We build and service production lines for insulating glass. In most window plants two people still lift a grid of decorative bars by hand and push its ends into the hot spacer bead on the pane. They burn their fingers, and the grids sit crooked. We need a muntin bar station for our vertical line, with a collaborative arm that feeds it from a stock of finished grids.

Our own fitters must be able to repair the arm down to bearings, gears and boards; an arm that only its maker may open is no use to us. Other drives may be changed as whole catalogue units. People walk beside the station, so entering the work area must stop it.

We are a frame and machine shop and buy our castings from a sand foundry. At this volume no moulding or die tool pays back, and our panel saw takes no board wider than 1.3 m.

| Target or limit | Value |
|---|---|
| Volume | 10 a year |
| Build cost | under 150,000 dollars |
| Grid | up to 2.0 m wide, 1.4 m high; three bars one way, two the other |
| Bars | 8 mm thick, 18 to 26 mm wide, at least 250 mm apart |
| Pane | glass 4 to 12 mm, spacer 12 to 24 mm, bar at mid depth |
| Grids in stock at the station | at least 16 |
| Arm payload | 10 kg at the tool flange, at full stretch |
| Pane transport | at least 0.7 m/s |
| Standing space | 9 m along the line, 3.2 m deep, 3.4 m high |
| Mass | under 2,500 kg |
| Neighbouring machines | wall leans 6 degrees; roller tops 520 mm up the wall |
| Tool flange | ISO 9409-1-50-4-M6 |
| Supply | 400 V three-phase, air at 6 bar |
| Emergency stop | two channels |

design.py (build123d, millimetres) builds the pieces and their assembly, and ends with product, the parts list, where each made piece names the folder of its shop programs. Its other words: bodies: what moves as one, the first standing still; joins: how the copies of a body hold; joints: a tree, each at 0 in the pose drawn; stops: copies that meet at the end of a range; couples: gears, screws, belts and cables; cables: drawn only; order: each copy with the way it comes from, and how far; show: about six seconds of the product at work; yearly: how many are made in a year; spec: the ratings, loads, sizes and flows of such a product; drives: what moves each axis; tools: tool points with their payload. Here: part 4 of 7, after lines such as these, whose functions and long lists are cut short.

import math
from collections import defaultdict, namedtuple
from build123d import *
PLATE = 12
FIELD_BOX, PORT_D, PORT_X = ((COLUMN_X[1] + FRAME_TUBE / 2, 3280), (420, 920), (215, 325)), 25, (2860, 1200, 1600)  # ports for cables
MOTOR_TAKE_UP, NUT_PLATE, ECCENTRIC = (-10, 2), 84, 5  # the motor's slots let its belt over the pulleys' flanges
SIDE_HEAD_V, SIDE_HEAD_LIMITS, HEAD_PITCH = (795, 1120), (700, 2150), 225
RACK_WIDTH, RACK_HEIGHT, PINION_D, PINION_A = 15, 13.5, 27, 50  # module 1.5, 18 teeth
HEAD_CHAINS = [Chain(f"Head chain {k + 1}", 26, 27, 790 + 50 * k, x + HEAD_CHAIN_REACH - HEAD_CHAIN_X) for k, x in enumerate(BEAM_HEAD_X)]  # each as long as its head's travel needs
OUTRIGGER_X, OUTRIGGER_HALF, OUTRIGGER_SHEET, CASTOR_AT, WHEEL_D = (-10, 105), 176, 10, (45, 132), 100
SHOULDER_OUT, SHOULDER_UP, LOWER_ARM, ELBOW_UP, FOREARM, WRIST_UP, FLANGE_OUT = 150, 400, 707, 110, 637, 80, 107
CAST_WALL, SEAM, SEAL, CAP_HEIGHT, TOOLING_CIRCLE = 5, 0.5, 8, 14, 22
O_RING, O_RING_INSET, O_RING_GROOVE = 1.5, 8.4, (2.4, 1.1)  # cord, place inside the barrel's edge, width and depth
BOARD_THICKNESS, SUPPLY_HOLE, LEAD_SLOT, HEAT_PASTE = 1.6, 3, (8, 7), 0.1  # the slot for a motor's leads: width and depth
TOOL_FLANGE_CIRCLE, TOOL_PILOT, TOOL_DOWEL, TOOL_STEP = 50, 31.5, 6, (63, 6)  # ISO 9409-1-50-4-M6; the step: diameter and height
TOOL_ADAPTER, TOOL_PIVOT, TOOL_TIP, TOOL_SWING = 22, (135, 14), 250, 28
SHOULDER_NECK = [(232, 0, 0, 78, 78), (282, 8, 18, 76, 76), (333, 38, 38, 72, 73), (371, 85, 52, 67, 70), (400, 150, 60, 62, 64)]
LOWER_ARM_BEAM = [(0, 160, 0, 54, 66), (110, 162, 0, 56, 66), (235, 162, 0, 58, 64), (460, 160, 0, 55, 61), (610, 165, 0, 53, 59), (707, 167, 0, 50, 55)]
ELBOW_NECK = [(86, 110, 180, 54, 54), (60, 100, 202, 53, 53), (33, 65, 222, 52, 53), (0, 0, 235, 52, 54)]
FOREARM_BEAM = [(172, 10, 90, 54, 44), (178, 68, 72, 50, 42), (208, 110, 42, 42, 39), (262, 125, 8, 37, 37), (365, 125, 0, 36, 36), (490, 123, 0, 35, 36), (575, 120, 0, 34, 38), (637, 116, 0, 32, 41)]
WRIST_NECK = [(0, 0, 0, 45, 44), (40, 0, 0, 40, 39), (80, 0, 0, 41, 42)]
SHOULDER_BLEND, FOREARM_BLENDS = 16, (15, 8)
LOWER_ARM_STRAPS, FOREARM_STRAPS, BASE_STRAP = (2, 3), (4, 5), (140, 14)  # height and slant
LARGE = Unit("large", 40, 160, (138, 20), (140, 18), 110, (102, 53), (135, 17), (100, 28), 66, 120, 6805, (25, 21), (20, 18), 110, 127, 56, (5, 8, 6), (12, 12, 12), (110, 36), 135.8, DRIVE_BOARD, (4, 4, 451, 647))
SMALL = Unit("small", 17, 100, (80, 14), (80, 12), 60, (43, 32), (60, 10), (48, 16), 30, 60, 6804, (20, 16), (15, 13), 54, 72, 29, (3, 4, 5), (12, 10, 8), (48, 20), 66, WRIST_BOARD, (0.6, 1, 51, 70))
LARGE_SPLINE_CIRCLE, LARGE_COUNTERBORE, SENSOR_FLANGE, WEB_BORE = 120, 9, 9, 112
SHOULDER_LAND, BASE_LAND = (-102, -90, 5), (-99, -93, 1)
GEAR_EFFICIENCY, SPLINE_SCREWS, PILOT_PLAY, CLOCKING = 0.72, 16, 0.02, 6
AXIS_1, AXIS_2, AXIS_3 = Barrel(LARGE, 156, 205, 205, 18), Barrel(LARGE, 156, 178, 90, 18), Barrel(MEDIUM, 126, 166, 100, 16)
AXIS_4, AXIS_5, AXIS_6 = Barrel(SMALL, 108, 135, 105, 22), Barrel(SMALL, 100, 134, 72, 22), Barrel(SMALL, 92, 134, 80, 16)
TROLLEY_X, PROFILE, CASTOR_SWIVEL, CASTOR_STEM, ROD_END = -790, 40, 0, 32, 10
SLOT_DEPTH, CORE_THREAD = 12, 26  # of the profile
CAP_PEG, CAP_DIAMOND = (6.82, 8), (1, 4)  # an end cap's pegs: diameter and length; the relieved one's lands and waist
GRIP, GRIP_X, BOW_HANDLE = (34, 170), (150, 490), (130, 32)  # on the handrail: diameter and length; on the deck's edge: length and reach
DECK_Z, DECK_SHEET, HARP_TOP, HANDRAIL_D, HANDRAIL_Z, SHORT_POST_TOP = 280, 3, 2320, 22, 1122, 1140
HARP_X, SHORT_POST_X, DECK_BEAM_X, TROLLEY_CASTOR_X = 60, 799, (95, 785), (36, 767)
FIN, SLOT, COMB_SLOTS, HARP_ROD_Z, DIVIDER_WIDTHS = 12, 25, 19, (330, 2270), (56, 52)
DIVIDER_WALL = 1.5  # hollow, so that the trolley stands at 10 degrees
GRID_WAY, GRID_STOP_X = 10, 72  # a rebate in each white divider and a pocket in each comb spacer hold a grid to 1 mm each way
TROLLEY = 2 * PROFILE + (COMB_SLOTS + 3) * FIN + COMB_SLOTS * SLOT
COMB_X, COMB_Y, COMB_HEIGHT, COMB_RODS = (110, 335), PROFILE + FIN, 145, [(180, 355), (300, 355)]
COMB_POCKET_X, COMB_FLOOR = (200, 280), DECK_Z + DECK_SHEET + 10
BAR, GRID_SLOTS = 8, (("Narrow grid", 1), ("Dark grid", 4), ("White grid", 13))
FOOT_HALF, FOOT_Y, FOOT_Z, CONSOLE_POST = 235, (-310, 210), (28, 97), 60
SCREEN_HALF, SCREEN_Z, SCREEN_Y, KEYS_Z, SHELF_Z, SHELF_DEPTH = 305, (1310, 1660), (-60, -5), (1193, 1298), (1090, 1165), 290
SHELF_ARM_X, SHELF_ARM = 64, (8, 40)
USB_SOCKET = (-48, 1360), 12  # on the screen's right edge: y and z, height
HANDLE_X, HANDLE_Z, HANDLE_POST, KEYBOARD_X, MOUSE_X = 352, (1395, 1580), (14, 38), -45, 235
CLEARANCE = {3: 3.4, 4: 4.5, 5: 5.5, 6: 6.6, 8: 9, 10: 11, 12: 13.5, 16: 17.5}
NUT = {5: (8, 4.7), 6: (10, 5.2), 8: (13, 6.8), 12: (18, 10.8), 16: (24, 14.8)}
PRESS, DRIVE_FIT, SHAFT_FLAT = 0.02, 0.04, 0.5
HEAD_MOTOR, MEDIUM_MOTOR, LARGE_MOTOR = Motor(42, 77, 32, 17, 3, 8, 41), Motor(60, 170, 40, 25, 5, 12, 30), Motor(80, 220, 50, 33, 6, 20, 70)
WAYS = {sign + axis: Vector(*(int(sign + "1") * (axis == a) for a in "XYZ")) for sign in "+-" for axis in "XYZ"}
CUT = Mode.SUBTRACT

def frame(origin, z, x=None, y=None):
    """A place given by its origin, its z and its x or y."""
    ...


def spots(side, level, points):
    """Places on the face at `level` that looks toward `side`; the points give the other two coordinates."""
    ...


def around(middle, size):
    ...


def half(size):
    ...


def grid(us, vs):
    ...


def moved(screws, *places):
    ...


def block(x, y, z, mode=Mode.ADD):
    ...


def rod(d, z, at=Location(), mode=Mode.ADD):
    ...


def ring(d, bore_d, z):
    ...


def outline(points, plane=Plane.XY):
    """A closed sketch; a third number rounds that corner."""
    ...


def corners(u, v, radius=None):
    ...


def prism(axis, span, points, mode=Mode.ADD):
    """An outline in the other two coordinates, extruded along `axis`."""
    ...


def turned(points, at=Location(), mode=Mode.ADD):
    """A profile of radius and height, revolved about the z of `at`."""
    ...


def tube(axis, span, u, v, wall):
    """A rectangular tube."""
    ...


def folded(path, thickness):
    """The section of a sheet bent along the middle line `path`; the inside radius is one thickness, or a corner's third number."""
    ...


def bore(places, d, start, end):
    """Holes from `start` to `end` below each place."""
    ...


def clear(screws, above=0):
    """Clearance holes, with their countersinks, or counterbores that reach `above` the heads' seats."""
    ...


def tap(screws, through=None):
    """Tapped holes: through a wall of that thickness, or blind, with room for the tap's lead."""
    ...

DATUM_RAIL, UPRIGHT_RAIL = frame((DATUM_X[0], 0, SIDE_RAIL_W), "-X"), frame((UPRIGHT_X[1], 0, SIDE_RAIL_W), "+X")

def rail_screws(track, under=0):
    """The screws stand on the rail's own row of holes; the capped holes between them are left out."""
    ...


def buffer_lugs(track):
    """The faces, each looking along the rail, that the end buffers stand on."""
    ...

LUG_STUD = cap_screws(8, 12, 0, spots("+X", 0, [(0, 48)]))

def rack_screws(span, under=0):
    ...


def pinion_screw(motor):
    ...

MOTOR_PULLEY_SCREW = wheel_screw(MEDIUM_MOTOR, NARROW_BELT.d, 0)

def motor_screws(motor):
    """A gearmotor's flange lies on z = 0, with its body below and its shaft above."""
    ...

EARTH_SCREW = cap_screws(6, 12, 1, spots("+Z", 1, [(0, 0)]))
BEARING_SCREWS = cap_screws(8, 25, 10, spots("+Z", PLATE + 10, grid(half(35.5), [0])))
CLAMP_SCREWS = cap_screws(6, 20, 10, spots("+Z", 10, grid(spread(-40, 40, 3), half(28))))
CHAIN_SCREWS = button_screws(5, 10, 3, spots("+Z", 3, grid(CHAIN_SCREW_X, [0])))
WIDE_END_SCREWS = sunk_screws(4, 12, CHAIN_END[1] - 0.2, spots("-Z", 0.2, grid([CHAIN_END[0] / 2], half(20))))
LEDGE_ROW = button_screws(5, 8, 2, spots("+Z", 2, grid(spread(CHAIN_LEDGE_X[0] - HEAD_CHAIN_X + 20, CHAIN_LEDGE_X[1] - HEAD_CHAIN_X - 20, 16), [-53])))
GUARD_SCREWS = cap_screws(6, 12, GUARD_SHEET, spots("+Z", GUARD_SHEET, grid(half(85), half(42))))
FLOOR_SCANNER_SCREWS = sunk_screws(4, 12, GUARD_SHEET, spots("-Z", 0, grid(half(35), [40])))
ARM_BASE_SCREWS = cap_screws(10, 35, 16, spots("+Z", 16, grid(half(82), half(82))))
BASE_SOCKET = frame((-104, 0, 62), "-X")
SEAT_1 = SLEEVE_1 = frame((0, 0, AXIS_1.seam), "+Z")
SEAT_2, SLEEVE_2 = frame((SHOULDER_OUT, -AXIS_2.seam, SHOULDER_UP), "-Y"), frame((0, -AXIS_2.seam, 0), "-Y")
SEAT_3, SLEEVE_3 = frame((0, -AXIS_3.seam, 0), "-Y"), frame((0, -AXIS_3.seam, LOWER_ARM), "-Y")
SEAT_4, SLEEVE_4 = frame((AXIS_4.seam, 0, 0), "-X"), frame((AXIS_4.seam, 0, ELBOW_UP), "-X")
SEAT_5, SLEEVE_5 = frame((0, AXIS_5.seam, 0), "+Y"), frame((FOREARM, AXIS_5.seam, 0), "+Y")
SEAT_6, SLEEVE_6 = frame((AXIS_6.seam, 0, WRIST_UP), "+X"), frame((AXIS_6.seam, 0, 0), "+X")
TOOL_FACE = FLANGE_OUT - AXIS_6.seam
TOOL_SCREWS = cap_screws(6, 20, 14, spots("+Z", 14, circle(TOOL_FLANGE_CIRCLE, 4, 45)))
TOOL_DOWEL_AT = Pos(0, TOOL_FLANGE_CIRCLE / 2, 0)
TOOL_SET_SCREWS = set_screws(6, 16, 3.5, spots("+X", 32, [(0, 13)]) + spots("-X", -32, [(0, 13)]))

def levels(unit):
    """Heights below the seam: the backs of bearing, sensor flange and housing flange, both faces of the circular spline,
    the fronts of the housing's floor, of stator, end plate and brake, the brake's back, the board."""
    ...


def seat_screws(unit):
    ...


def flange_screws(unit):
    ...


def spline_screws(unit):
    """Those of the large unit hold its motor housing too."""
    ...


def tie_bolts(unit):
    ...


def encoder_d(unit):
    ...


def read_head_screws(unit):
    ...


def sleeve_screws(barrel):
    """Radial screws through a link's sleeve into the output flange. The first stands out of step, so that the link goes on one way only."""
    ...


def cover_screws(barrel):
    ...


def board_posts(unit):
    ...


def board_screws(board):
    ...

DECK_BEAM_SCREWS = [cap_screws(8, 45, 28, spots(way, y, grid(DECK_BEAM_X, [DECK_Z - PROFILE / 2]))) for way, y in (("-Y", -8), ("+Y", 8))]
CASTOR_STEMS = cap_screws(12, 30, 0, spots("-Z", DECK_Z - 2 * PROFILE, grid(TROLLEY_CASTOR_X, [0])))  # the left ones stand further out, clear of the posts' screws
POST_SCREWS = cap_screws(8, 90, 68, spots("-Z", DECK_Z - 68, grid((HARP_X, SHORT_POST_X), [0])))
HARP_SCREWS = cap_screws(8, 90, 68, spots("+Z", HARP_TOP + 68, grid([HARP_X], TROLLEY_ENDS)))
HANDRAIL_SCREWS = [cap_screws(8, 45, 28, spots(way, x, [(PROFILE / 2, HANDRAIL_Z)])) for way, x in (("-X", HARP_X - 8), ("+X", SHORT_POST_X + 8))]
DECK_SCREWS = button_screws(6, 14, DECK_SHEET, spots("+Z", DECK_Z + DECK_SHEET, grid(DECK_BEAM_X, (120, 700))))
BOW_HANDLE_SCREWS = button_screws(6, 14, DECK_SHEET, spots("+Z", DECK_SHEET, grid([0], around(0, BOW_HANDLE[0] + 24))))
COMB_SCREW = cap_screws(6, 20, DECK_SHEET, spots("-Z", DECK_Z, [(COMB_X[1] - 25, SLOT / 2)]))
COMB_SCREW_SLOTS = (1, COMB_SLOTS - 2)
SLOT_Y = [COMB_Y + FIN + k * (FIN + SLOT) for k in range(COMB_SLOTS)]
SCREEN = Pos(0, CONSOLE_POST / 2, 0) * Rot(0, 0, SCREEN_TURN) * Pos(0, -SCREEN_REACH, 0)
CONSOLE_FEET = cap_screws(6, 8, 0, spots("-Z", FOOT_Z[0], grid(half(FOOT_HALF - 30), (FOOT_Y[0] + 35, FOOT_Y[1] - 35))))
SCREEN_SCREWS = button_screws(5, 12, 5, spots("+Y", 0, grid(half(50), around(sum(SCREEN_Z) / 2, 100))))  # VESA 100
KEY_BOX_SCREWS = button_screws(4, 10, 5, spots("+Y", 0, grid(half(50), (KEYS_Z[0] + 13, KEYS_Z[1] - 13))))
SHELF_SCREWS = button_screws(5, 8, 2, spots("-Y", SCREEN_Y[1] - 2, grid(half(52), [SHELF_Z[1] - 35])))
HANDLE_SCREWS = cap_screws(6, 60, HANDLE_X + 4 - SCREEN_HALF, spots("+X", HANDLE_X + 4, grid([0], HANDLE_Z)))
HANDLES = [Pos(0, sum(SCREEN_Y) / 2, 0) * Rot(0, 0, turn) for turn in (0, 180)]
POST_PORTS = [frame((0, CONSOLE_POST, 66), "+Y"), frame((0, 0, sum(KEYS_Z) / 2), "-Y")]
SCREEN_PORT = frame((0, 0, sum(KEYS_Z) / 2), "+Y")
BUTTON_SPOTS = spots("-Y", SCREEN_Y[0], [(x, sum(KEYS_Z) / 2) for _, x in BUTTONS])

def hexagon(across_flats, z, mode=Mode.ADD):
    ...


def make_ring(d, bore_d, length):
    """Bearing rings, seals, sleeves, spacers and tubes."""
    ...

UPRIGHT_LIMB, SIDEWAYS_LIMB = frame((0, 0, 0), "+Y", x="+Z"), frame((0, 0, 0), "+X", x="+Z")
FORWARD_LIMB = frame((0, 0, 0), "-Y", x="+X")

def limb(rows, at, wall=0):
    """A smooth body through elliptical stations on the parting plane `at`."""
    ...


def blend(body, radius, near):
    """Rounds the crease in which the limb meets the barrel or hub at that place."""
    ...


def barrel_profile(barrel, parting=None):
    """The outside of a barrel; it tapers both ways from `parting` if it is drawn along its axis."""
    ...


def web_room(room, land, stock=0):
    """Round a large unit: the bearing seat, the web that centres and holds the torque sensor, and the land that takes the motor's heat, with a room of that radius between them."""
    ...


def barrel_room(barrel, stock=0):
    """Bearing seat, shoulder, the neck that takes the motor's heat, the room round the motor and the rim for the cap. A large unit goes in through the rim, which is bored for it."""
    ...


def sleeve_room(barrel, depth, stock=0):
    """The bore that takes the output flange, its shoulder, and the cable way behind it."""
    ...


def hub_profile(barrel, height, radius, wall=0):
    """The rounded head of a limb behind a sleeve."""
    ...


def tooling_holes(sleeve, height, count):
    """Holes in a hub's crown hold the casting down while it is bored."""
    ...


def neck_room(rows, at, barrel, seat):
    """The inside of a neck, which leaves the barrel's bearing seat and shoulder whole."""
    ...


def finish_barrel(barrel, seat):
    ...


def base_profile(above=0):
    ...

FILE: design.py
def base_body():
    with BuildPart() as body:
        extrude(outline(corners((-106, 100), half(100), 18)), 16, taper=2)
        turned(base_profile())
        extrude(outline(corners((-104, -60), half(32), 6), Plane.XY.offset(16)), 80, taper=1.5)
    return body.part


def base_room(stock=0):
    with BuildPart() as room:
        turned(web_room(AXIS_1.d / 2 + 2, BASE_LAND, stock) + [(AXIS_1.d / 2 + 6, -AXIS_1.seam - stock), (0, -AXIS_1.seam - stock)], SEAT_1)
    return room.part


def make_arm_base():
    with BuildPart() as base:
        add(base_body())
        add(base_room(), mode=CUT)
        clear(moved(seat_screws(LARGE), SEAT_1))
        clear(ARM_BASE_SCREWS)
        bore([BASE_SOCKET], 25, -1, 30)
    return base.part


def shoulder_body():
    with BuildPart() as body:
        rod(AXIS_1.d + 0.4, (SEAM, SHOULDER_NECK[0][0] - AXIS_1.seam + 1), SLEEVE_1)
        add(limb([(*row[:3], row[3] - 0.3, row[4] - 0.3) for row in SHOULDER_NECK], UPRIGHT_LIMB))
        turned(barrel_profile(AXIS_2, AXIS_2.seam), SEAT_2 * Rot(0, 0, 90))
        blend(body, SHOULDER_BLEND, SEAT_2)
    return body.part


def shoulder_room(stock=0):
    with BuildPart() as room:
        add(neck_room(SHOULDER_NECK, UPRIGHT_LIMB, AXIS_2, SEAT_2))
        turned(sleeve_room(AXIS_1, 36, stock), SLEEVE_1)
        turned(barrel_room(AXIS_2, stock), SEAT_2)
    return room.part


def make_shoulder():
    with BuildPart() as link:
        add(shoulder_body())
        add(shoulder_room(), mode=CUT)
        clear(moved(seat_screws(LARGE), SEAT_2))
        tap(moved(cover_screws(AXIS_2), SEAT_2))
        clear(moved(sleeve_screws(AXIS_1), SLEEVE_1), 1)
    return link.part


LOWER_ARM_HUBS = [(AXIS_2, SLEEVE_2, 134, 50), (AXIS_3, SLEEVE_3, 124, 44)]


def lower_arm_body():
    with BuildPart() as body:
        add(limb(LOWER_ARM_BEAM, SIDEWAYS_LIMB))
        for barrel, sleeve, height, radius in LOWER_ARM_HUBS:
            turned(hub_profile(barrel, height, radius), sleeve)
    return body.part


def lower_arm_room(stock=0):
    with BuildPart() as room:
        add(limb(LOWER_ARM_BEAM, SIDEWAYS_LIMB, CAST_WALL))
        for barrel, sleeve, height, radius in LOWER_ARM_HUBS:
            rod(barrel.d + 2, (-5, barrel.unit.hub[1] + 6), sleeve, CUT)
            turned(hub_profile(barrel, height, radius, CAST_WALL), sleeve)
            turned(sleeve_room(barrel, 36, stock), sleeve)
    return room.part


def make_lower_arm():
    with BuildPart() as link:
        add(lower_arm_body())
        add(lower_arm_room(), mode=CUT)
        for barrel, sleeve, height, _ in LOWER_ARM_HUBS:
            clear(moved(sleeve_screws(barrel), sleeve), 1)
            bore(tooling_holes(sleeve, height, 2), CLEARANCE[6], 0, CAST_WALL)
    return link.part


def elbow_body():
    with BuildPart() as body:
        rod(AXIS_4.d + 0.4, (SEAM, AXIS_4.seam - ELBOW_NECK[0][0] + 1), SLEEVE_4)
        add(limb([(*row[:3], row[3] - 0.3, row[4] - 0.3) for row in ELBOW_NECK], FORWARD_LIMB))
        turned(barrel_profile(AXIS_3, AXIS_3.seam), SEAT_3)
    return body.part


def elbow_room(stock=0):
    with BuildPart() as room:
        add(neck_room(ELBOW_NECK, FORWARD_LIMB, AXIS_3, SEAT_3))
        turned(sleeve_room(AXIS_4, 28, stock), SLEEVE_4)
        turned(barrel_room(AXIS_3, stock), SEAT_3)
    return room.part


def make_elbow():
    with BuildPart() as link:
        add(elbow_body())
        add(elbow_room(), mode=CUT)
        finish_barrel(AXIS_3, SEAT_3)
        clear(moved(sleeve_screws(AXIS_4), SLEEVE_4), 1)
    return link.part


FOREARM_HUB = (AXIS_5, SLEEVE_5, 90, 34)


def forearm_body():
    barrel, sleeve, height, radius = FOREARM_HUB
    with BuildPart() as body:
        add(limb(FOREARM_BEAM, Location()))
        turned(barrel_profile(AXIS_4), SEAT_4)
        turned(hub_profile(barrel, height, radius), sleeve)
        for place, size in zip((SEAT_4, sleeve), FOREARM_BLENDS):
            blend(body, size, place)
    return body.part


def forearm_room(stock=0):
    barrel, sleeve, height, radius = FOREARM_HUB
    with BuildPart() as room:
        add(neck_room(FOREARM_BEAM, Location(), AXIS_4, SEAT_4))
        rod(barrel.d + 2, (-5, barrel.unit.hub[1] + 6), sleeve, CUT)
        turned(hub_profile(barrel, height, radius, CAST_WALL), sleeve)
        turned(sleeve_room(barrel, 28, stock), sleeve)
        turned(barrel_room(AXIS_4, stock), SEAT_4)
    return room.part


def make_forearm():
    with BuildPart() as link:
        add(forearm_body())
        add(forearm_room(), mode=CUT)
        finish_barrel(AXIS_4, SEAT_4)
        clear(moved(sleeve_screws(AXIS_5), SLEEVE_5), 1)
        bore(tooling_holes(*FOREARM_HUB[1:3], 4), CLEARANCE[6], 0, CAST_WALL)
    return link.part


def wrist_body():
    with BuildPart() as body:
        add(limb(WRIST_NECK, UPRIGHT_LIMB))
        turned(barrel_profile(AXIS_5, AXIS_5.seam), SEAT_5)
        turned(barrel_profile(AXIS_6), SEAT_6)
    return body.part


def wrist_room(stock=0):
    with BuildPart() as room:
        rod(52, (0, WRIST_UP), Pos(-2, -2, 0))
        turned(barrel_room(AXIS_5, stock), SEAT_5)
        turned(barrel_room(AXIS_6, stock), SEAT_6)
    return room.part


def make_wrist():
    with BuildPart() as link:
        add(wrist_body())
        add(wrist_room(), mode=CUT)
        finish_barrel(AXIS_5, SEAT_5)
        finish_barrel(AXIS_6, SEAT_6)
    return link.part


def make_joint_cap(barrel):
    r, end = barrel.d / 2, -barrel.length
    with BuildPart() as cap:
        turned([(r - 11, end), (r, end), (r - 1, end - CAP_HEIGHT + 2, 6), (0.5 * r, end - CAP_HEIGHT, 200), (0, end - CAP_HEIGHT), (0, end - CAP_HEIGHT + 3), (r - 11, end - CAP_HEIGHT + 4.5, 3)])
        turned(corners(around(r - O_RING_INSET, O_RING_GROOVE[0]), (end - O_RING_GROOVE[1], end)), mode=CUT)
        clear(cover_screws(barrel), CAP_HEIGHT)
    return cap.part


def make_o_ring(barrel):
    """Drawn as it lies squeezed in its groove."""
    with BuildPart() as part:
        turned(corners(around(barrel.d / 2 - O_RING_INSET, 1.2 * O_RING), (-barrel.length - O_RING_GROOVE[1] - 0.2, -barrel.length + 0.2), 0.7))
    return part.part


def make_tool_flange():
    seat, height, r = (SMALL.hub[0] + PILOT_PLAY) / 2, SMALL.hub[1], AXIS_6.d / 2
    step, shoulder = TOOL_STEP[0] / 2, TOOL_FACE - TOOL_STEP[1]
    with BuildPart() as flange:
        turned([(seat + 0.5, SEAM), (r, SEAM), (r, shoulder - 3), (r - 3, shoulder), (step, shoulder), (step, TOOL_FACE), (TOOL_PILOT / 2, TOOL_FACE), (TOOL_PILOT / 2, height), (seat, height), (seat, SEAM + 0.5)])
        clear(sleeve_screws(AXIS_6), 1)
        tap(moved(TOOL_SCREWS, Pos(0, 0, TOOL_FACE)), TOOL_FACE - height)
        rod(TOOL_DOWEL, (height, TOOL_FACE), TOOL_DOWEL_AT, CUT)
    return flange.part


def make_strap(row):
    with BuildPart() as strap:
        with BuildSketch(Plane.XY.offset(-8)):
            Ellipse(row[3] + 3.5, row[4] + 3.5)
            Ellipse(row[3] + 0.2, row[4] + 0.2, mode=CUT)
        extrude(amount=16)
    return strap.part


def make_base_strap():
    slant = Pos(0, 0, BASE_STRAP[0]) * Rot(0, 0, 120) * Rot(0, -BASE_STRAP[1], 0)
    with BuildPart() as strap:
        turned(base_profile(3.5))
        turned(base_profile(0.2), mode=CUT)
        for side, keep in ((8, Keep.BOTTOM), (-8, Keep.TOP)):
            split(bisect_by=Plane(slant * Pos(0, 0, side)), keep=keep)
    return strap.part


# ================================================================ arm: joint units
def make_output_flange(unit):
    """Its spigot centres the bearing's inner ring and the flexspline."""
    (d, height), z = unit.hub, levels(unit)
    neck, recess, seat, spigot = unit.race / 2 - 1, unit.flange_circle / 2 + max(7, unit.m[1] + 1), unit.tube[0] / 2 + 0.02, (unit.pilots[1] - PILOT_PLAY) / 2
    barrel = next(b for b in (AXIS_1, AXIS_3, AXIS_5) if b.unit is unit)
    with BuildPart() as flange:
        turned([(seat, z.bearing - 4), (spigot - 0.5, z.bearing - 4), (spigot, z.bearing - 3.5), (spigot, -SEAL), (neck - 0.5, -SEAL), (neck, 0.5 - SEAL), (neck, SEAM), (d / 2, SEAM),
                (d / 2, height - 1), (d / 2 - 1, height), (recess, height), (recess, 4), (seat, 4)])
        clear(flange_screws(unit))
        tap(sleeve_screws(barrel))
    return flange.part


def make_roller_bearing_outer(unit):
    with BuildPart() as outer:
        ring(unit.bearing[0], unit.race + 0.1, (levels(unit).bearing, -SEAL))
        clear(seat_screws(unit), 10)
    return outer.part


def make_roller_bearing_inner(unit):
    with BuildPart() as inner:
        ring(unit.race, unit.pilots[1], (levels(unit).bearing, -SEAL))
        clear(flange_screws(unit))
    return inner.part


def make_torque_sensor(unit):
    """A thin tube between the link's bearing seat and the circular spline, which it centres; two bridges of strain gauges, which are not drawn, read its twist."""
    z, inside, outside, pilot, back = levels(unit), unit.cup[0] / 2 + 1, unit.bearing[0] / 2, (unit.pilots[0] + PILOT_PLAY) / 2, 2 * unit.m[0] + 2
    with BuildPart() as sensor:
        turned([(inside, z.bearing - 1), (unit.race / 2 + 1, z.bearing - 1), (unit.race / 2 + 1, z.bearing), (outside, z.bearing), (outside, z.sensor), (inside + 1.5, z.sensor),
                (inside + 1.5, z.spline + back), (unit.spline[0] / 2, z.spline + back), (unit.spline[0] / 2, z.spline), (pilot, z.spline), (pilot, z.spline + 3.5), (inside, z.spline + 3.5)])
        clear(seat_screws(unit))
        tap(spline_screws(unit), back)
    return sensor.part


def gauge_way():
    """The hole that takes the large torque sensor's lead past gear and motor."""
    z = levels(LARGE)
    rod(CLEARANCE[4], (z.plate, z.spline + SENSOR_FLANGE), Pos(-LARGE_SPLINE_CIRCLE / 2, 0), CUT)


def make_large_torque_sensor():
    """A thin tube between two flanges. Its spigot sits in the link's web, and it centres the circular spline; two bridges of strain gauges, which are not drawn, read its twist."""
    z, inside, outside, spigot, pilot = levels(LARGE), LARGE.cup[0] / 2 + 1, LARGE.spline[0] / 2, WEB_BORE / 2, (LARGE.pilots[0] + PILOT_PLAY) / 2
    front, back = z.shoulder - SENSOR_FLANGE, z.spline + SENSOR_FLANGE
    with BuildPart() as sensor:
        turned([(inside, z.sensor), (spigot - 0.5, z.sensor), (spigot, z.sensor - 0.5), (spigot, z.shoulder), (outside - 0.5, z.shoulder), (outside, z.shoulder - 0.5), (outside, front), (inside + 1.5, front),
                (inside + 1.5, back), (outside, back), (outside, z.spline), (pilot + 0.4, z.spline), (pilot, z.spline + 0.4), (pilot, z.spline + 3.5), (inside, z.spline + 3.5)])
        tap(seat_screws(LARGE), SENSOR_FLANGE)
        tap(spline_screws(LARGE), SENSOR_FLANGE)
        gauge_way()
    return sensor.part

def make_flexspline(unit):
    z, r, boss, hole = levels(unit), unit.cup[0] / 2, unit.flange_circle / 2 + 1.25 * unit.m[1], unit.pilots[1] / 2
    with BuildPart() as cup:
        turned([(hole, z.bearing), (boss, z.bearing), (boss, z.bearing - 1.5), (r, z.bearing - 1.5), (r, z.motor + 1), (r - 0.6, z.motor + 1), (r - 0.6, z.bearing - 2.3), (boss, z.bearing - 2.3),
                (boss, z.bearing - 2 * unit.m[1]), (hole, z.bearing - 2 * unit.m[1])])
        tap(flange_screws(unit), 2 * unit.m[1])
    return cup.part


def make_circular_spline(unit):
    z = levels(unit)
    with BuildPart() as spline:
        rod(unit.spline[0], (z.motor, z.spline))
        rod(unit.pilots[0], (z.spline, z.spline + 3))
        rod(unit.cup[0] + 0.2, (z.motor, z.spline + 3), mode=CUT)
        clear(spline_screws(unit))
    return spline.part


def make_large_circular_spline():
    """A second spigot centres the motor housing."""
    z = levels(LARGE)
    with BuildPart() as spline:
        ring(LARGE.pilots[0], LARGE.cup[0] + 0.2, (z.motor - 3, z.motor))
        add(make_circular_spline(LARGE))
        gauge_way()
    return spline.part


def make_wave_generator(unit):
    z = levels(unit)
    with BuildPart() as generator:
        ring(unit.cup[0] - 1.4, unit.shaft[0] + 0.04, (z.motor + 1, z.spline))
    return generator.part


def bearing_d(unit):
    return unit.shaft[0] + 12  # 6804 and 6805, 7 wide


def gauge_window(unit):
    return frame((-unit.housing / 2, 0, levels(unit).motor + 1), "-X")


def make_motor_housing(unit):
    """A cup round gear and sensor. Its flange is centred in the link's bearing seat and its wall lies in the neck on heat paste, so the motor's heat passes the sensor by."""
    z, r, seat, stator = levels(unit), unit.spline[0] / 2, (bearing_d(unit) - PRESS) / 2, unit.stator[0] / 2 + 0.02
    flange, wall = unit.bearing[0] / 2, unit.housing / 2
    with BuildPart() as housing:
        turned([(seat - 1.5, z.floor), (r + 0.5, z.floor), (r + 0.5, z.sensor), (flange, z.sensor), (flange, z.shoulder), (wall, z.shoulder), (wall, z.floor - 6), (r, z.floor - 6), (r, z.plate),
                (stator + 0.4, z.plate), (stator, z.plate + 0.4), (stator, z.stator), (stator - 2, z.stator), (stator - 2, z.floor - 9), (seat + 0.4, z.floor - 9), (seat, z.floor - 8.6), (seat, z.floor - 2), (seat - 1.5, z.floor - 2)])
        block(half(r), around(0, LEAD_SLOT[0]), (z.plate, z.plate + LEAD_SLOT[1]), CUT)
        bore([gauge_window(unit)], CLEARANCE[4], 0, wall - r)
        clear(seat_screws(unit))
        tap(tie_bolts(unit))
    return housing.part


def make_large_motor_housing():
    """It is centred on the circular spline. Its wall lies in the barrel's land on heat paste, so the motor's heat passes the sensor by."""
    z, r, pilot = levels(LARGE), LARGE.housing / 2, (LARGE.pilots[0] + PILOT_PLAY) / 2
    seat, stator = (bearing_d(LARGE) - PRESS) / 2, LARGE.stator[0] / 2 + 0.02
    with BuildPart() as housing:
        turned([(seat - 1.5, z.floor), (pilot, z.floor), (pilot, z.motor - 0.4), (pilot + 0.4, z.motor), (r - 1, z.motor), (r, z.motor - 1), (r, z.plate),
                (stator + 0.4, z.plate), (stator, z.plate + 0.4), (stator, z.stator), (stator - 2, z.stator), (stator - 2, z.floor - 9), (seat + 0.4, z.floor - 9), (seat, z.floor - 8.6), (seat, z.floor - 2), (seat - 1.5, z.floor - 2)])
        block(half(r), around(0, LEAD_SLOT[0]), (z.plate, z.plate + LEAD_SLOT[1]), CUT)
        gauge_way()
        clear(spline_screws(LARGE), LARGE_COUNTERBORE)
        tap(tie_bolts(LARGE))
    return housing.part


def make_end_plate(unit):
    z, r, seat, pilot = levels(unit), unit.brake / 2, (bearing_d(unit) - PRESS) / 2, unit.stator[0] / 2
    with BuildPart() as plate:
        turned([(seat + 0.4, z.plate + 2), (pilot - 0.4, z.plate + 2), (pilot, z.plate + 1.6), (pilot, z.plate), (r, z.plate), (r, z.brake), (seat - 1.5, z.brake), (seat - 1.5, z.plate - 5), (seat, z.plate - 5), (seat, z.plate + 1.6)])
        clear(tie_bolts(unit))
    return plate.part


def across_flats(unit):
    return unit.shaft[0] - 2 * SHAFT_FLAT


def make_rotor_shaft(unit):
    """Two flats drive the brake's disc."""
    z, (r, hole) = levels(unit), (d / 2 for d in unit.shaft)
    with BuildPart() as shaft:
        turned([(hole, z.spline), (r - 0.5, z.spline), (r, z.spline - 0.5), (r, z.floor - 9), (r + 1.5, z.floor - 9), (r + 1.5, z.plate + 2), (r, z.plate + 2), (r, z.back - 2.6), (r - 0.4, z.back - 3), (hole, z.back - 3)])
        for side in half(across_flats(unit) / 2 + 1):
            block(around(side, 2), half(r), (z.back - 3, z.brake), CUT)
    return shaft.part


def make_cable_tube(unit):
    """Carries the cables through the rotor, and the output's angle back to the board."""
    return make_ring(*unit.tube, 1 - levels(unit).board)


def make_brake(unit):
    """Springs squeeze its disc between the armature and the flange; the coil frees it."""
    z = levels(unit)
    with BuildPart() as brake:
        ring(unit.brake, unit.shaft[0] + 6, (z.back, z.brake))
        rod(unit.tie_circle - 10, (z.brake - 6.2, z.brake - 2), mode=CUT)
        clear(tie_bolts(unit))
        tap(board_posts(unit))
        tap(read_head_screws(unit))
    return brake.part


def make_brake_disc(unit):
    z, flat = levels(unit), across_flats(unit) / 2 + 0.01
    with BuildPart() as disc:
        rod(unit.tie_circle - 12, (z.brake - 6.15, z.brake - 2.05))
        rod(unit.shaft[0] + 5, (z.back + 2, z.brake - 0.5))
        with BuildSketch(Plane.XY.offset(z.back)):
            Circle(unit.shaft[0] / 2 + 0.02)
            Rectangle(2 * flat, 2 * unit.shaft[0], mode=Mode.INTERSECT)
        extrude(amount=z.brake - z.back, mode=CUT)
    return disc.part


def make_read_head(unit):
    """Its tongue lies between the motor's ring and the output's, with a sensor on each face and a steel shield between them."""
    edge = -encoder_d(unit) / 2 - 1
    with BuildPart() as head:
        block(half(11), (edge - 8, edge), (-6.5, 0))
        block(half(6), (edge, edge + 6.5), (-6.5, -3.5))
        clear(moved(read_head_screws(unit), Pos(0, 0, -levels(unit).back)))
    return head.part


def make_board_post():
    with BuildPart() as post:
        hexagon(5, (0, 12))
        rod(3, (-5, 0))
        rod(3, (5, 12), mode=CUT)
    return post.part


def make_board(board):
    with BuildPart() as part:
        ring(board.d, board.bore, (0, BOARD_THICKNESS))
        bore(board_screws(board).spots, 3.2, 0, BOARD_THICKNESS)
        for pads, d in ((board.phases, board.hole), (board.supply, SUPPLY_HOLE)):
            bore(spots("+Z", BOARD_THICKNESS, pads), d, 0, BOARD_THICKNESS)
    return part.part


def make_base_socket():
    with BuildPart() as socket:
        rod(25, (-16, 0))
        rod(34, (0, 38))
    return socket.part


# ================================================================ arm: tool
def make_tool_adapter():
    with BuildPart() as adapter:
        turned([(0, -4), (TOOL_PILOT / 2 - 0.55, -4), (TOOL_PILOT / 2 - 0.05, -3.5), (TOOL_PILOT / 2 - 0.05, 0), (35.5, 0), (35.5, TOOL_ADAPTER - 1), (34.5, TOOL_ADAPTER), (16.5, TOOL_ADAPTER), (16, TOOL_ADAPTER - 0.5), (16, 4), (0, 4)])
        clear(TOOL_SCREWS, 10)
        rod(TOOL_DOWEL + 0.1, (0, 8), TOOL_DOWEL_AT, CUT)
        bore(TOOL_SET_SCREWS.spots, 6, -5, 18)
    return adapter.part


def make_tool_body():
    with BuildPart() as body:
        rod(31.95, (5, TOOL_ADAPTER))
        rod(66, (TOOL_ADAPTER, TOOL_ADAPTER + 22))
        prism("Y", half(19), [(-30, TOOL_ADAPTER + 22), (30, TOOL_ADAPTER + 22), (37, 70, 8), (37, 152, 12), (-37, 152, 12), (-37, 70, 8)])
        block(half(40), half(10.1), (TOOL_PIVOT[0] - 20, 160), CUT)
        for x in half(TOOL_PIVOT[1]):
            for d, span in ((14, (-20.5, -19)), (6, half(11)), (14, (19, 20.5))):
                rod(d, span, frame((x, 0, TOOL_PIVOT[0]), "+Y"))
        for y in half(19):
            prism("Y", around(y, 2), corners(half(17), (72, 110), 3), CUT)  # display and type plate
    return body.part


def make_tool_finger():
    """Its hub is a gear that meshes with the other finger's."""
    x, z = TOOL_PIVOT[1], TOOL_PIVOT[0]
    with BuildPart() as finger:
        rod(2 * x - 0.8, half(10), frame((x, 0, z), "+Y"))
        prism("Y", half(10), [(x - 6, z), (x + 10, z), (36, 190, 14), (9, 228, 10), (7, TOOL_TIP, 2), (0.5, TOOL_TIP), (0.5, 220), (20, 188, 6)])
        rod(6.1, half(10), frame((x, 0, z), "+Y"), CUT)
    return finger.part


# ================================================================ trolley
def slot_outline(u, v, angle):
    """A slot 8 of the 40 series, in the face that looks along `angle` from the core at u, v."""
    side = [(20, 4), (15.7, 4), (15.7, 10), (13.5, 10), (8, 4.5)]
    turn = lambda p: tuple(Vector(u, v) + Vector(*p).rotate(Axis.Z, angle))[:2]
    return [turn(p) for p in side + [(a, -b) for a, b in reversed(side)]]


def profile_bar(axis, span, u, v, cores=1):
    """Slotted aluminium profile, 40 x 40 or 40 x 80, with its first core at u, v."""
    top = v + (cores - 1) * PROFILE
    prism(axis, span, corners(around(u, PROFILE), (v - PROFILE / 2, top + PROFILE / 2), 3))
    for core in {v, top}:
        for angle in (0, 180, 90 if core == top else 270, 270 if core == v else 90):
            prism(axis, span, slot_outline(u, core, angle), CUT)
        bore(spots("+" + axis, span[1], [(u, core)]), 6.8, 0, span[1] - span[0])
    if cores > 1:
        prism(axis, span, corners(around(u, 26), around(v + PROFILE / 2, 14), 3), CUT)


def tap_cores(axis, span, u, v):
    bore(spots("-" + axis, span[0], [(u, v)]) + spots("+" + axis, span[1], [(u, v)]), 8, 0, CORE_THREAD)


def make_end_beam():
    with BuildPart() as beam:
        profile_bar("X", (0, TROLLEY), 0, DECK_Z - 1.5 * PROFILE, 2)
        for screws in (*DECK_BEAM_SCREWS, POST_SCREWS):
            clear(screws, SLOT_DEPTH)
        tap(CASTOR_STEMS)
    return beam.part


def make_deck_beam():
    span = (PROFILE, TROLLEY - PROFILE)
    with BuildPart() as beam:
        profile_bar("Y", span, 0, DECK_Z - PROFILE / 2)
        tap_cores("Y", span, 0, DECK_Z - PROFILE / 2)
    return beam.part


def make_harp_post():
    with BuildPart() as post:
        profile_bar("Z", (DECK_Z, HARP_TOP), HARP_X, PROFILE / 2)
        tap_cores("Z", (DECK_Z, HARP_TOP), HARP_X, PROFILE / 2)
        bore(spots("-Y", 0, grid([HARP_X], HARP_ROD_Z)), 9, 0, PROFILE)
        clear(HANDRAIL_SCREWS[0], SLOT_DEPTH)
    return post.part


def make_short_post():
    with BuildPart() as post:
        profile_bar("Z", (DECK_Z, SHORT_POST_TOP), SHORT_POST_X, PROFILE / 2)
        bore(spots("-Z", DECK_Z, [(SHORT_POST_X, PROFILE / 2)]), 8, 0, CORE_THREAD)
        clear(HANDRAIL_SCREWS[1], SLOT_DEPTH)
    return post.part


def make_harp_rail():
    with BuildPart() as rail:
        profile_bar("Y", (0, TROLLEY), HARP_X, HARP_TOP + PROFILE / 2, 2)
        clear(HARP_SCREWS, SLOT_DEPTH)
    return rail.part


def make_end_cap():
    """The round peg locates it. The other is a diamond, which grips across the profile and leaves room for the pitch of its cores."""
    (d, length), (land, waist), (first, second) = CAP_PEG, CAP_DIAMOND, around(0, PROFILE)
    with BuildPart() as cap:
        prism("Z", (0, 4), corners(around(0, PROFILE), half(PROFILE), 3))
        rod(d, (-length, 0), Pos(0, first, 0))
        with BuildSketch():
            with Locations((0, second)):
                Polygon((d / 2, -land / 2), (d / 2, land / 2), (0, waist / 2), (-d / 2, land / 2), (-d / 2, -land / 2), (0, -waist / 2), align=None)
                Circle(d / 2, mode=Mode.INTERSECT)
        extrude(amount=-length)
    return cap.part


def make_slot_nut():
    with BuildPart() as nut:
        prism("Y", half(11), [(-6.5, -4.3), (6.5, -4.3), (6.5, -8), (4, -10.5), (-4, -10.5), (-6.5, -8)])
        rod(6, (-11, 0), mode=CUT)
    return nut.part


def make_handrail():
    with BuildPart() as rail:
        rod(HANDRAIL_D, (HARP_X + PROFILE / 2, SHORT_POST_X - PROFILE / 2), frame((0, PROFILE / 2, HANDRAIL_Z), "+X"))
        for screws in HANDRAIL_SCREWS:
            tap(screws)
    return rail.part


def make_grip():
    (d, length), r = GRIP, HANDRAIL_D / 2 - PRESS
    with BuildPart() as grip:
        turned([(r, 0), (d / 2 - 3, 0), (d / 2, 8), (d / 2, length - 22), (d / 2 - 3, length - 20), (d / 2 - 3, length), (r, length)])
    return grip.part


def make_bow_handle():
    (length, reach), foot = BOW_HANDLE, DECK_SHEET / 2
    side = [(length / 2 + 22, foot), (length / 2, foot), (length / 2, reach, 8)]
    with BuildPart() as handle:
        prism("X", half(10), folded(side + [(-y, *rest) for y, *rest in reversed(side)], DECK_SHEET))
        clear(BOW_HANDLE_SCREWS)
    return handle.part


def make_deck():
    with BuildPart() as deck:
        prism("Z", (DECK_Z, DECK_Z + DECK_SHEET), corners((0, TROLLEY), (PROFILE + 1, TROLLEY - PROFILE - 1), 4))
        clear(DECK_SCREWS)
        clear(moved(COMB_SCREW, *[Pos(0, SLOT_Y[k], 0) for k in COMB_SCREW_SLOTS]))
    return deck.part


def make_divider(width, thickness):
    """A hollow extrusion; the thick one has a rebate for the ends of a grid's rows."""
    left, right = HARP_X - 15, HARP_X - 15 + width
    def section(inset):
        edge, radius = right - inset, 0.75 if inset else 2
        rebate = [(edge, thickness - GRID_WAY - inset, radius), (GRID_STOP_X - inset, thickness - GRID_WAY - inset), (GRID_STOP_X - inset, thickness - inset)]
        return [(left + inset, inset, radius), (edge, inset, radius), *(rebate if thickness == SLOT else [(edge, thickness - inset, radius)]), (left + inset, thickness - inset, radius)]
    with BuildPart() as divider:
        for inset, mode in ((0, Mode.ADD), (DIVIDER_WALL, CUT)):
            prism("Z", (DECK_Z + 10, HARP_TOP - 2), section(inset), mode)
        bore(spots("-Y", 0, grid([HARP_X], HARP_ROD_Z)), 8.5, 0, thickness)
    return divider.part


def comb_plate(thickness, points):
    prism("Y", (0, thickness), [(x, DECK_Z + DECK_SHEET + z, *rest) for x, z, *rest in points])
    bore(spots("-Y", 0, COMB_RODS), 8.5, 0, thickness)


def make_comb_fin():
    with BuildPart() as fin:
        comb_plate(FIN, [(COMB_X[0], 0), (COMB_X[1], 0), (COMB_X[1], COMB_HEIGHT, 10), (COMB_X[0], COMB_HEIGHT, 10)])
        bore(spots("-Y", 0, grid((COMB_X[0] + 18, COMB_X[1] - 18), around(DECK_Z + DECK_SHEET + COMB_HEIGHT / 2, COMB_HEIGHT - 36))), 8.5, 0, FIN)
    return fin.part


def make_comb_spacer():
    left, right, top = COMB_X[0], COMB_X[1] + 6, DECK_Z + DECK_SHEET + COMB_HEIGHT + 2
    with BuildPart() as spacer:
        comb_plate(SLOT, [(left, 0), (right, 0), (right, 85, 5), (right - 8, 105), (right - 8, COMB_HEIGHT + 2, 12), (left, COMB_HEIGHT + 2, 10)])
        prism("Y", (SLOT - GRID_WAY, SLOT), [(COMB_POCKET_X[0], top), (COMB_POCKET_X[0], COMB_FLOOR, 6), (COMB_POCKET_X[1], COMB_FLOOR, 6), (COMB_POCKET_X[1], top)], CUT)
        tap(COMB_SCREW)
    return spacer.part


def make_muntin_grid(width, uprights, rows, top, end):
    """The work: crossed bars; the first upright stands in the comb and the others on the deck."""
    with BuildPart() as part:
        for k, x in enumerate(uprights):
            block(around(x, width), (0, BAR), (DECK_Z + DECK_SHEET if k else COMB_FLOOR, top))
        for z in rows:
            block((GRID_STOP_X, end), (0, BAR), around(z, width))
    return part.part


SWIVEL_AXLE = (-30, 0, WHEEL_D / 2)


def make_swivel_castor():
    top = DECK_Z - 2 * PROFILE
    with BuildPart() as fork:
        turned([(0, 112), (28, 112), (28, 128), (CASTOR_STEM / 2, 132), (CASTOR_STEM / 2, top), (6, top), (6, top + 30), (0, top + 30)])
        for y in half(21):
            prism("Y", around(y, 3), [(22, 118), (-60, 118), (-46, 36, 10), (-16, 36, 10)])
        prism("Y", half(19.5), [(0, 112), (0, 118), (-60, 118), (-96, 112), (-96, 107), (-60, 112)])
        rod(12, half(26), frame(SWIVEL_AXLE, "+Y"))
    return fork.part


# ================================================================ console and foot switch
def foot_path(inset):
    front, back, top = FOOT_Y[0] + inset, FOOT_Y[1] - inset, FOOT_Z[1] - inset
    return [(front, FOOT_Z[0]), (front, top, 50), (back, top), (back, FOOT_Z[0])]


def make_console_foot():
    with BuildPart() as foot:
        prism("X", half(FOOT_HALF), folded(foot_path(1), 2))
        prism("Z", FOOT_Z, corners(around(0, CONSOLE_POST + 1), (-0.5, CONSOLE_POST + 0.5), 4), CUT)
        bore(spots("+Y", FOOT_Y[1], [(-130, 66)]), 46, 0, 2)
    return foot.part


def make_foot_cheek():
    path = foot_path(0)
    with BuildPart() as cheek:
        prism("X", (0, 2), [path[0], (*path[1][:2], 52), (*path[2], 4), path[3]])
    return cheek.part


def make_foot_weight():
    with BuildPart() as plate:
        block(half(FOOT_HALF), (FOOT_Y[0] + 2, FOOT_Y[1] - 2), (FOOT_Z[0], FOOT_Z[0] + PLATE))
        tap(CONSOLE_FEET, PLATE)
        rod(100, (FOOT_Z[0], FOOT_Z[0] + PLATE), Pos(0, CONSOLE_POST + 65, 0), CUT)  # hand hole for the cables
    return plate.part


def make_console_post():
    with BuildPart() as post:
        tube("Z", (FOOT_Z[0] + PLATE, 1560), around(0, CONSOLE_POST), (0, CONSOLE_POST), 3)
        bore(POST_PORTS, PORT_D, 0, 3)
    return post.part


def make_screen_plate():
    with BuildPart() as plate:
        prism("Y", (-5, 0), corners(half(80), (SHELF_Z[0] - SHELF_ARM[1] - 8, 1555), 8))
        tap(SHELF_SCREWS, 5)
        bore([SCREEN_PORT], PORT_D, 0, 5)
        clear(SCREEN_SCREWS)
        clear(KEY_BOX_SCREWS)
    return plate.part


def make_shelf_arm():
    with BuildPart() as arm:
        prism("X", around(0, SHELF_ARM[0]), [(SCREEN_Y[1], SHELF_Z[0]), (SCREEN_Y[1], SHELF_Z[0] - SHELF_ARM[1]), (50 - SHELF_DEPTH, SHELF_Z[0] - 12, 4), (50 - SHELF_DEPTH, SHELF_Z[0])])
    return arm.part


def make_screen_lug():
    post = [tuple((SCREEN.inverse() * Pos(x, 0, 0)).position)[:2] for x in (25, -25)]
    with BuildPart() as lug:
        prism("Z", (0, 8), [(-38, 0), (38, 0), *post])
    return lug.part


def make_panel_pc():
    with BuildPart() as case:
        prism("Y", SCREEN_Y, corners(half(SCREEN_HALF), SCREEN_Z, 10))
        block(half(SCREEN_HALF - 26), (SCREEN_Y[0], SCREEN_Y[0] + 3), (SCREEN_Z[0] + 20, SCREEN_Z[1] - 18), CUT)
        rod(22, (0, USB_SOCKET[1]), frame((SCREEN_HALF, *USB_SOCKET[0]), "+X"))
        tap(SCREEN_SCREWS)
        tap(moved(HANDLE_SCREWS, *HANDLES))
    return case.part


def make_screen_glass():
    with BuildPart() as glass:
        block(half(SCREEN_HALF - 27.5), (SCREEN_Y[0] + 1, SCREEN_Y[0] + 3), (SCREEN_Z[0] + 21.5, SCREEN_Z[1] - 19.5))
    return glass.part


def make_handle():
    r, (low, high) = 12, around(sum(HANDLE_Z) / 2, 310)
    with BuildPart() as handle:
        turned([(0, low), (r - 3, low), (r, low + 3), (r, high - 3), (r - 3, high), (0, high)], Pos(HANDLE_X, 0, 0))
        clear(HANDLE_SCREWS, 10)
        bore(spots("-X", SCREEN_HALF + HANDLE_POST[1], grid([0], HANDLE_Z)), HANDLE_POST[0] + 0.5, -5, 0)
    return handle.part


def make_key_box():
    front, back, low, high = SCREEN_Y[0] + 1, SCREEN_Y[1] - 1, KEYS_Z[0] + 1, KEYS_Z[1] - 1
    with BuildPart() as box:
        prism("X", half(SCREEN_HALF - 2), folded([(back, low + 21), (back, low), (front, low), (front, high), (back, high), (back, high - 21)], 2))
        bore(BUTTON_SPOTS, 22.5, 0, 2)
        bore(KEY_BOX_SCREWS.spots, 5.4, 5, 7)
    return box.part


def make_key_box_end():
    with BuildPart() as end:
        prism("X", (0, 2), corners(SCREEN_Y, KEYS_Z, 4))
    return end.part


def make_button(head, height):
    """A 22 mm operator with its bezel; a ring nut holds it from behind."""
    with BuildPart() as button:
        turned([(0, -42), (11, -42), (11, 0), (15, 0), (15, 6), (11, 8), (11, height - 10), (head / 2, height - 9), (head / 2, height, 3), (0, height)] if height > 20 else
               [(0, -42), (11, -42), (11, 0), (15, 0), (15, 6), (head / 2, 8), (head / 2, height, 2), (0, height)])
    return button.part


def make_stop_button():
    with BuildPart() as button:
        add(make_button(40, 45))
        turned([(11, 0), (30, 0), (30, 3), (24, 10), (11, 10)])
    return button.part


def make_key_switch():
    with BuildPart() as switch:
        add(make_button(20, 16))
        prism("X", half(1.5), corners(half(11), (15, 38), 5))
    return switch.part


def make_shelf():
    y, back = -SHELF_DEPTH, SCREEN_Y[1] - 1
    with BuildPart() as shelf:
        prism("X", half(SCREEN_HALF - 2), folded([(back, SHELF_Z[1]), (back, SHELF_Z[0] + 1), (y, SHELF_Z[0] + 1), (y, SHELF_Z[0] + 16)], 2))
        clear(SHELF_SCREWS)
    return shelf.part


def make_shelf_cheek():
    with BuildPart() as cheek:
        prism("X", (0, 2), [(SCREEN_Y[1], SHELF_Z[0], 4), (SCREEN_Y[1], SHELF_Z[1]), (-40, SHELF_Z[1], 10), (-110, SHELF_Z[0] + 16, 20), (-SHELF_DEPTH - 1, SHELF_Z[0] + 16), (-SHELF_DEPTH - 1, SHELF_Z[0], 4)])
    return cheek.part


def make_keyboard():
    with BuildPart() as keyboard:
        prism("X", half(220), [(-70, 0), (70, 0), (70, 24), (-70, 14)])
        with Locations(Pos(0, 0, 19) * Rot(4, 0, 0)), GridLocations(42, 26, 10, 5):
            Box(38, 22, 8)
    return keyboard.part


def make_mouse():
    with BuildPart() as mouse:
        prism("X", half(30), [(-55, 0), (55, 0), (48, 32, 25), (-20, 34, 40), (-55, 14, 8)])
    return mouse.part


def make_pedal_hood():
    with BuildPart() as hood:
        prism("Y", (0, 220), [(-84, 0), (84, 0), (80, 68, 20), (54, 118, 15), (-54, 118, 15), (-80, 68, 20)])
        prism("Y", (0, 212), [(-66, 8), (66, 8), (62, 68), (44, 108), (-44, 108), (-62, 68)], CUT)
        prism("X", half(84), [(0, 50), (0, 118), (60, 118)], CUT)
    return hood.part


def make_pedal():
    with BuildPart() as pedal:
        prism("X", half(38), [(15, 8), (200, 8), (200, 60), (15, 38, 6)])
    return pedal.part


# ================================================================ where each copy stands, what it moves with, and when it goes in
PLACES, BODIES = defaultdict(list), defaultdict(list, frame=[])
JOINS, JOINTS, STOPS, COUPLES, DRIVES, ORDER, HEADS = [], [], [], [], [], [], {}


class Bench:
    """Puts copies into one frame and one body, and writes the steps of their assembly."""

    def __init__(self, place, body="frame", steps=ORDER):
        self.place, self.body, self.steps = place, body, steps

    def at(self, place=Location(), body=None):
        return Bench(self.place * place, body or self.body, self.steps)

    def aside(self):
        return Bench(self.place, self.body, [])

    def point(self, *xyz):
        return [round(c, 3) for c in (self.place * Pos(*xyz)).position]

    def way(self, side):
        return [round(c, 6) for c in (self.place * Pos(WAYS[side])).position - self.place.position]

    def copy(self, piece, place=Location(), body=None):
        PLACES[piece].append(self.place * place)
        name = f"{piece}-{len(PLACES[piece])}"
        BODIES[body or self.body].append(name)
        return name

    def moves(self, then):
        """The further way out of a piece that is still among others after its first move: a side, or sides and lengths."""
        return [[c * length for c in self.way(side)] for side, length in ([(then, 600)] if then in WAYS else then or ())]

    def step(self, names, side, travel=400, then=None):
        path = self.moves(((side, travel),)) + self.moves(then)
        self.steps.append({"put": names, **({} if not self.steps else {"path": path} if then else {"from": self.way(side), "travel": travel})})
        return list(names)

    def put(self, piece, side, place=Location(), travel=400, body=None, then=None, **joins):
        name = self.step([self.copy(piece, place, body)], side, travel, then)[0]
        for kind, others in joins.items():
            JOINS.extend([name, other, kind] for other in ([others] if isinstance(others, str) else others))
        return name

    def each(self, piece, side, places, travel=400):
        return self.step([self.copy(piece, place) for place in places], side, travel)

    def unit(self, side, *parts, travel=400, then=None):
        """The parts of one bought unit: each a piece, its place and its body."""
        return self.step([self.copy(*part) for part in parts], side, travel, then)

    def screw(self, screws, piece=None, sunk=0, then=None):
        piece, ways = piece or f"{screws.kind} M{screws.m}x{screws.length}", defaultdict(list)
        for spot in screws.spots:
            ways[tuple(round(c, 5) + 0 for c in self.at(spot).way("+Z"))].append(self.copy(piece, spot))
        for way, names in ways.items():
            travel = screws.length + sunk + 2
            path = [[c * travel for c in way], *self.moves(then)]
            self.steps.append({"put": names, **({"path": path} if then else {"from": list(way), "travel": travel})})
        return [name for names in ways.values() for name in names]

    def fit(self, name, group, side, travel=400):
        first = not self.steps
        self.steps.append({"group": name, "steps": group.steps})
        self.steps.append({"put": ["@" + name], **({} if first else {"from": self.way(side), "travel": travel})})

    def wind(self, piece, place):
        name = self.copy(piece, place)
        self.steps.append({"put": [name], "in_place": "wound"})
        return name

    def joint(self, name, kind, side, span=None, on=None, **words):
        JOINTS.append({"name": name, "type": kind, "on": on or self.body, "moves": name, "at": self.point(0, 0, 0), "axis": self.way(side), **({"range": list(span)} if span else {}), **words})
        return name


def copies(piece, shape):
    return [place * shape for place in PLACES[piece]]


def drive(joint, motor, rated, peak, speed, brake=False):
    DRIVES.append({"joint": joint, "by": list(motor), "rated": rated, "peak": peak, "speed": speed, "brake": brake})


def stops(joint, span, low, high):
    STOPS.extend({"joint": joint, "at": at, "between": list(pair)} for at, pair in zip(span, (low, high)))


def fit_feet(bench, feet, top, piece="Levelling foot"):
    places = [Pos(x, y, 0) for x, y in feet]
    bench.each(piece, "-Z", places, 160)
    bench.each("Nut M16", "+Z", [Pos(0, 0, top) * place for place in places], 42)


def fit_anchors(bench, anchors, top):
    places = [Pos(x, y, 0) for x, y in anchors]
    bench.each("Floor anchor", "-Z", places, 160)
    bench.each("Nut M12", "+Z", [Pos(0, 0, top) * place for place in places], 80)


def fit_track(bench, track, rail, bodies, under=0, rail_body=None):
    """A rail with its blocks and screws. Gives the blocks."""
    bench = bench.at(rail)
    side, travel = ("+X", 2200) if rail is DATUM_RAIL else ("+Z", 45)
    then = (("-Y", 53), ("+Z", 300), ("+Y", 600)) if rail is UPRIGHT_RAIL else None  # round the chains' seat
    parts = bench.unit(side, (track.name, Location(), rail_body), *[(f"{track.name} block", Pos(x, 0, 0), body) for x, body in zip(track.blocks, bodies)], travel=travel, then=then)
    bench.at(body=rail_body).screw(rail_screws(track, under), sunk=15, then=then)
    return parts[1:]


def fit_buffers(bench, track, rail):
    return bench.screw(moved(LUG_STUD, *[rail * lug for lug in buffer_lugs(track)]), "End buffer")


def fit_rack(bench, piece, span, place, side, travel, under=0):
    rack = bench.put(piece, side, place, travel)
    bench.screw(moved(rack_screws(span, under), place), sunk=8)
    return rack


def fit_grommets(bench, ports, host, wall, hole=PORT_D):
    for port in ports:
        bench.at(port).put(f"Grommet {hole} x {wall}", "+Z", travel=20, snap=host)


def fit_earth(bench, place):
    bench.put("Earth lug", "+Z", place, 20)
    bench.screw(moved(EARTH_SCREW, place), sunk=10)


def fit_chain(bench, chain, place, screws):
    bench.wind(chain.name, place)
    bench.screw(moved(screws, place))


def fit_head_chains(beam, chain, lanes):
    beam.put("Chain ledge", "+Z", chain, 90)
    beam.screw(moved(LEDGE_ROW, chain))
    for head_chain, lane in zip(HEAD_CHAINS, lanes):
        beam.put(head_chain.name, "+Z", lane, 90)
        beam.screw(moved(CHAIN_SCREWS, lane))


def fit_wide_chain_end(bench, place):
    bench.at(place).put("Wide chain end", "-Z", travel=20)
    bench.screw(moved(WIDE_END_SCREWS, place))


def fit_floor_scanner(bench, name, screws=GUARD_SCREWS):
    guard = bench.aside()
    guard.put("Scanner guard", "+Z")
    guard.put("Floor scanner", "+Z")
    guard.screw(FLOOR_SCANNER_SCREWS)
    bench.fit(name, guard, "+Z")
    bench.screw(screws)


def fit_nuts(bench, screws, travel=20, then=None):
    """Behind the sheet that these screws pass."""
    for spot in screws.spots:
        bench.at(spot).put(f"Nut M{screws.m}", "-Z", Pos(0, 0, -screws.grip - NUT[screws.m][1]), travel, then=then)


def fit_motor(bench, name, piece, motor, wheel=None, wheel_at=Location(), travel=None):
    """A gearmotor whose output turns as the body `name`, with a pinion or pulley fixed on it beforehand."""
    bench.joint(name, "hinge", "+Z")
    group = bench.aside()
    parts = group.unit("-Z", (piece,), (f"{piece} output", Location(), name))
    if wheel:
        output = group.at(wheel_at, name)
        parts.append(output.put(wheel, "+Z", travel=60))
        output.screw(pinion_screw(motor) if "pinion" in wheel else MOTOR_PULLEY_SCREW, sunk=8)
    bench.fit(name, group, "-Z", travel or motor.reach + 10)
    bench.screw(motor_screws(motor), sunk=motor.length if motor is HEAD_MOTOR else 2)
    return parts


def fit_flange_bearing(bench, body, side="+Z", travel=30):
    parts = bench.unit(side, ("Flange bearing",), ("Flange bearing insert", Location(), body), travel=travel)
    bench.screw(BEARING_SCREWS)
    return parts[1]

def fit_idler(bench, name, piece, reach, m=12, grip=PLATE, throw=ECCENTRIC):
    bench.joint(name, "hinge", "+Z")
    wheel = bench.unit("-Z", (f"{piece} stud",), (piece, Pos(0, 0, -reach), name), travel=grip + 28)[1]
    bench.put(f"Nut M{m}", "+Z", Pos(0, throw, grip), 16)
    return wheel


def fit_clamp(bench):
    clamp = bench.put("Wide belt clamp", "+Z", travel=20)
    bench.screw(CLAMP_SCREWS)
    return clamp


def belt_couple(follower, driver, wheels, belt, ratio=None):
    COUPLES.append({"follows": follower, "drive": driver, "between": list(wheels), "belt": belt, **({"ratio": ratio} if ratio else {})})


def rack_couple(pinion_joint, slide, pinion, rack, sense):
    COUPLES.append({"follows": pinion_joint, "drive": slide, "ratio": sense * 360 / (math.pi * PINION_D), "between": [pinion, rack], "unit": True})


def head_ranges(places, limits):
    """Heads that share a rail: each reaches as far as it can when its neighbours are at that end too."""
    return [(limits[0] + k * HEAD_PITCH - at, limits[1] - (len(places) - 1 - k) * HEAD_PITCH - at) for k, at in enumerate(places)]


SIDE_HEADS_DOWN = {f"{side} head {k}": span[0] for side in ("left", "right") for k, span in enumerate(head_ranges(SIDE_HEAD_V, SIDE_HEAD_LIMITS), 1)}
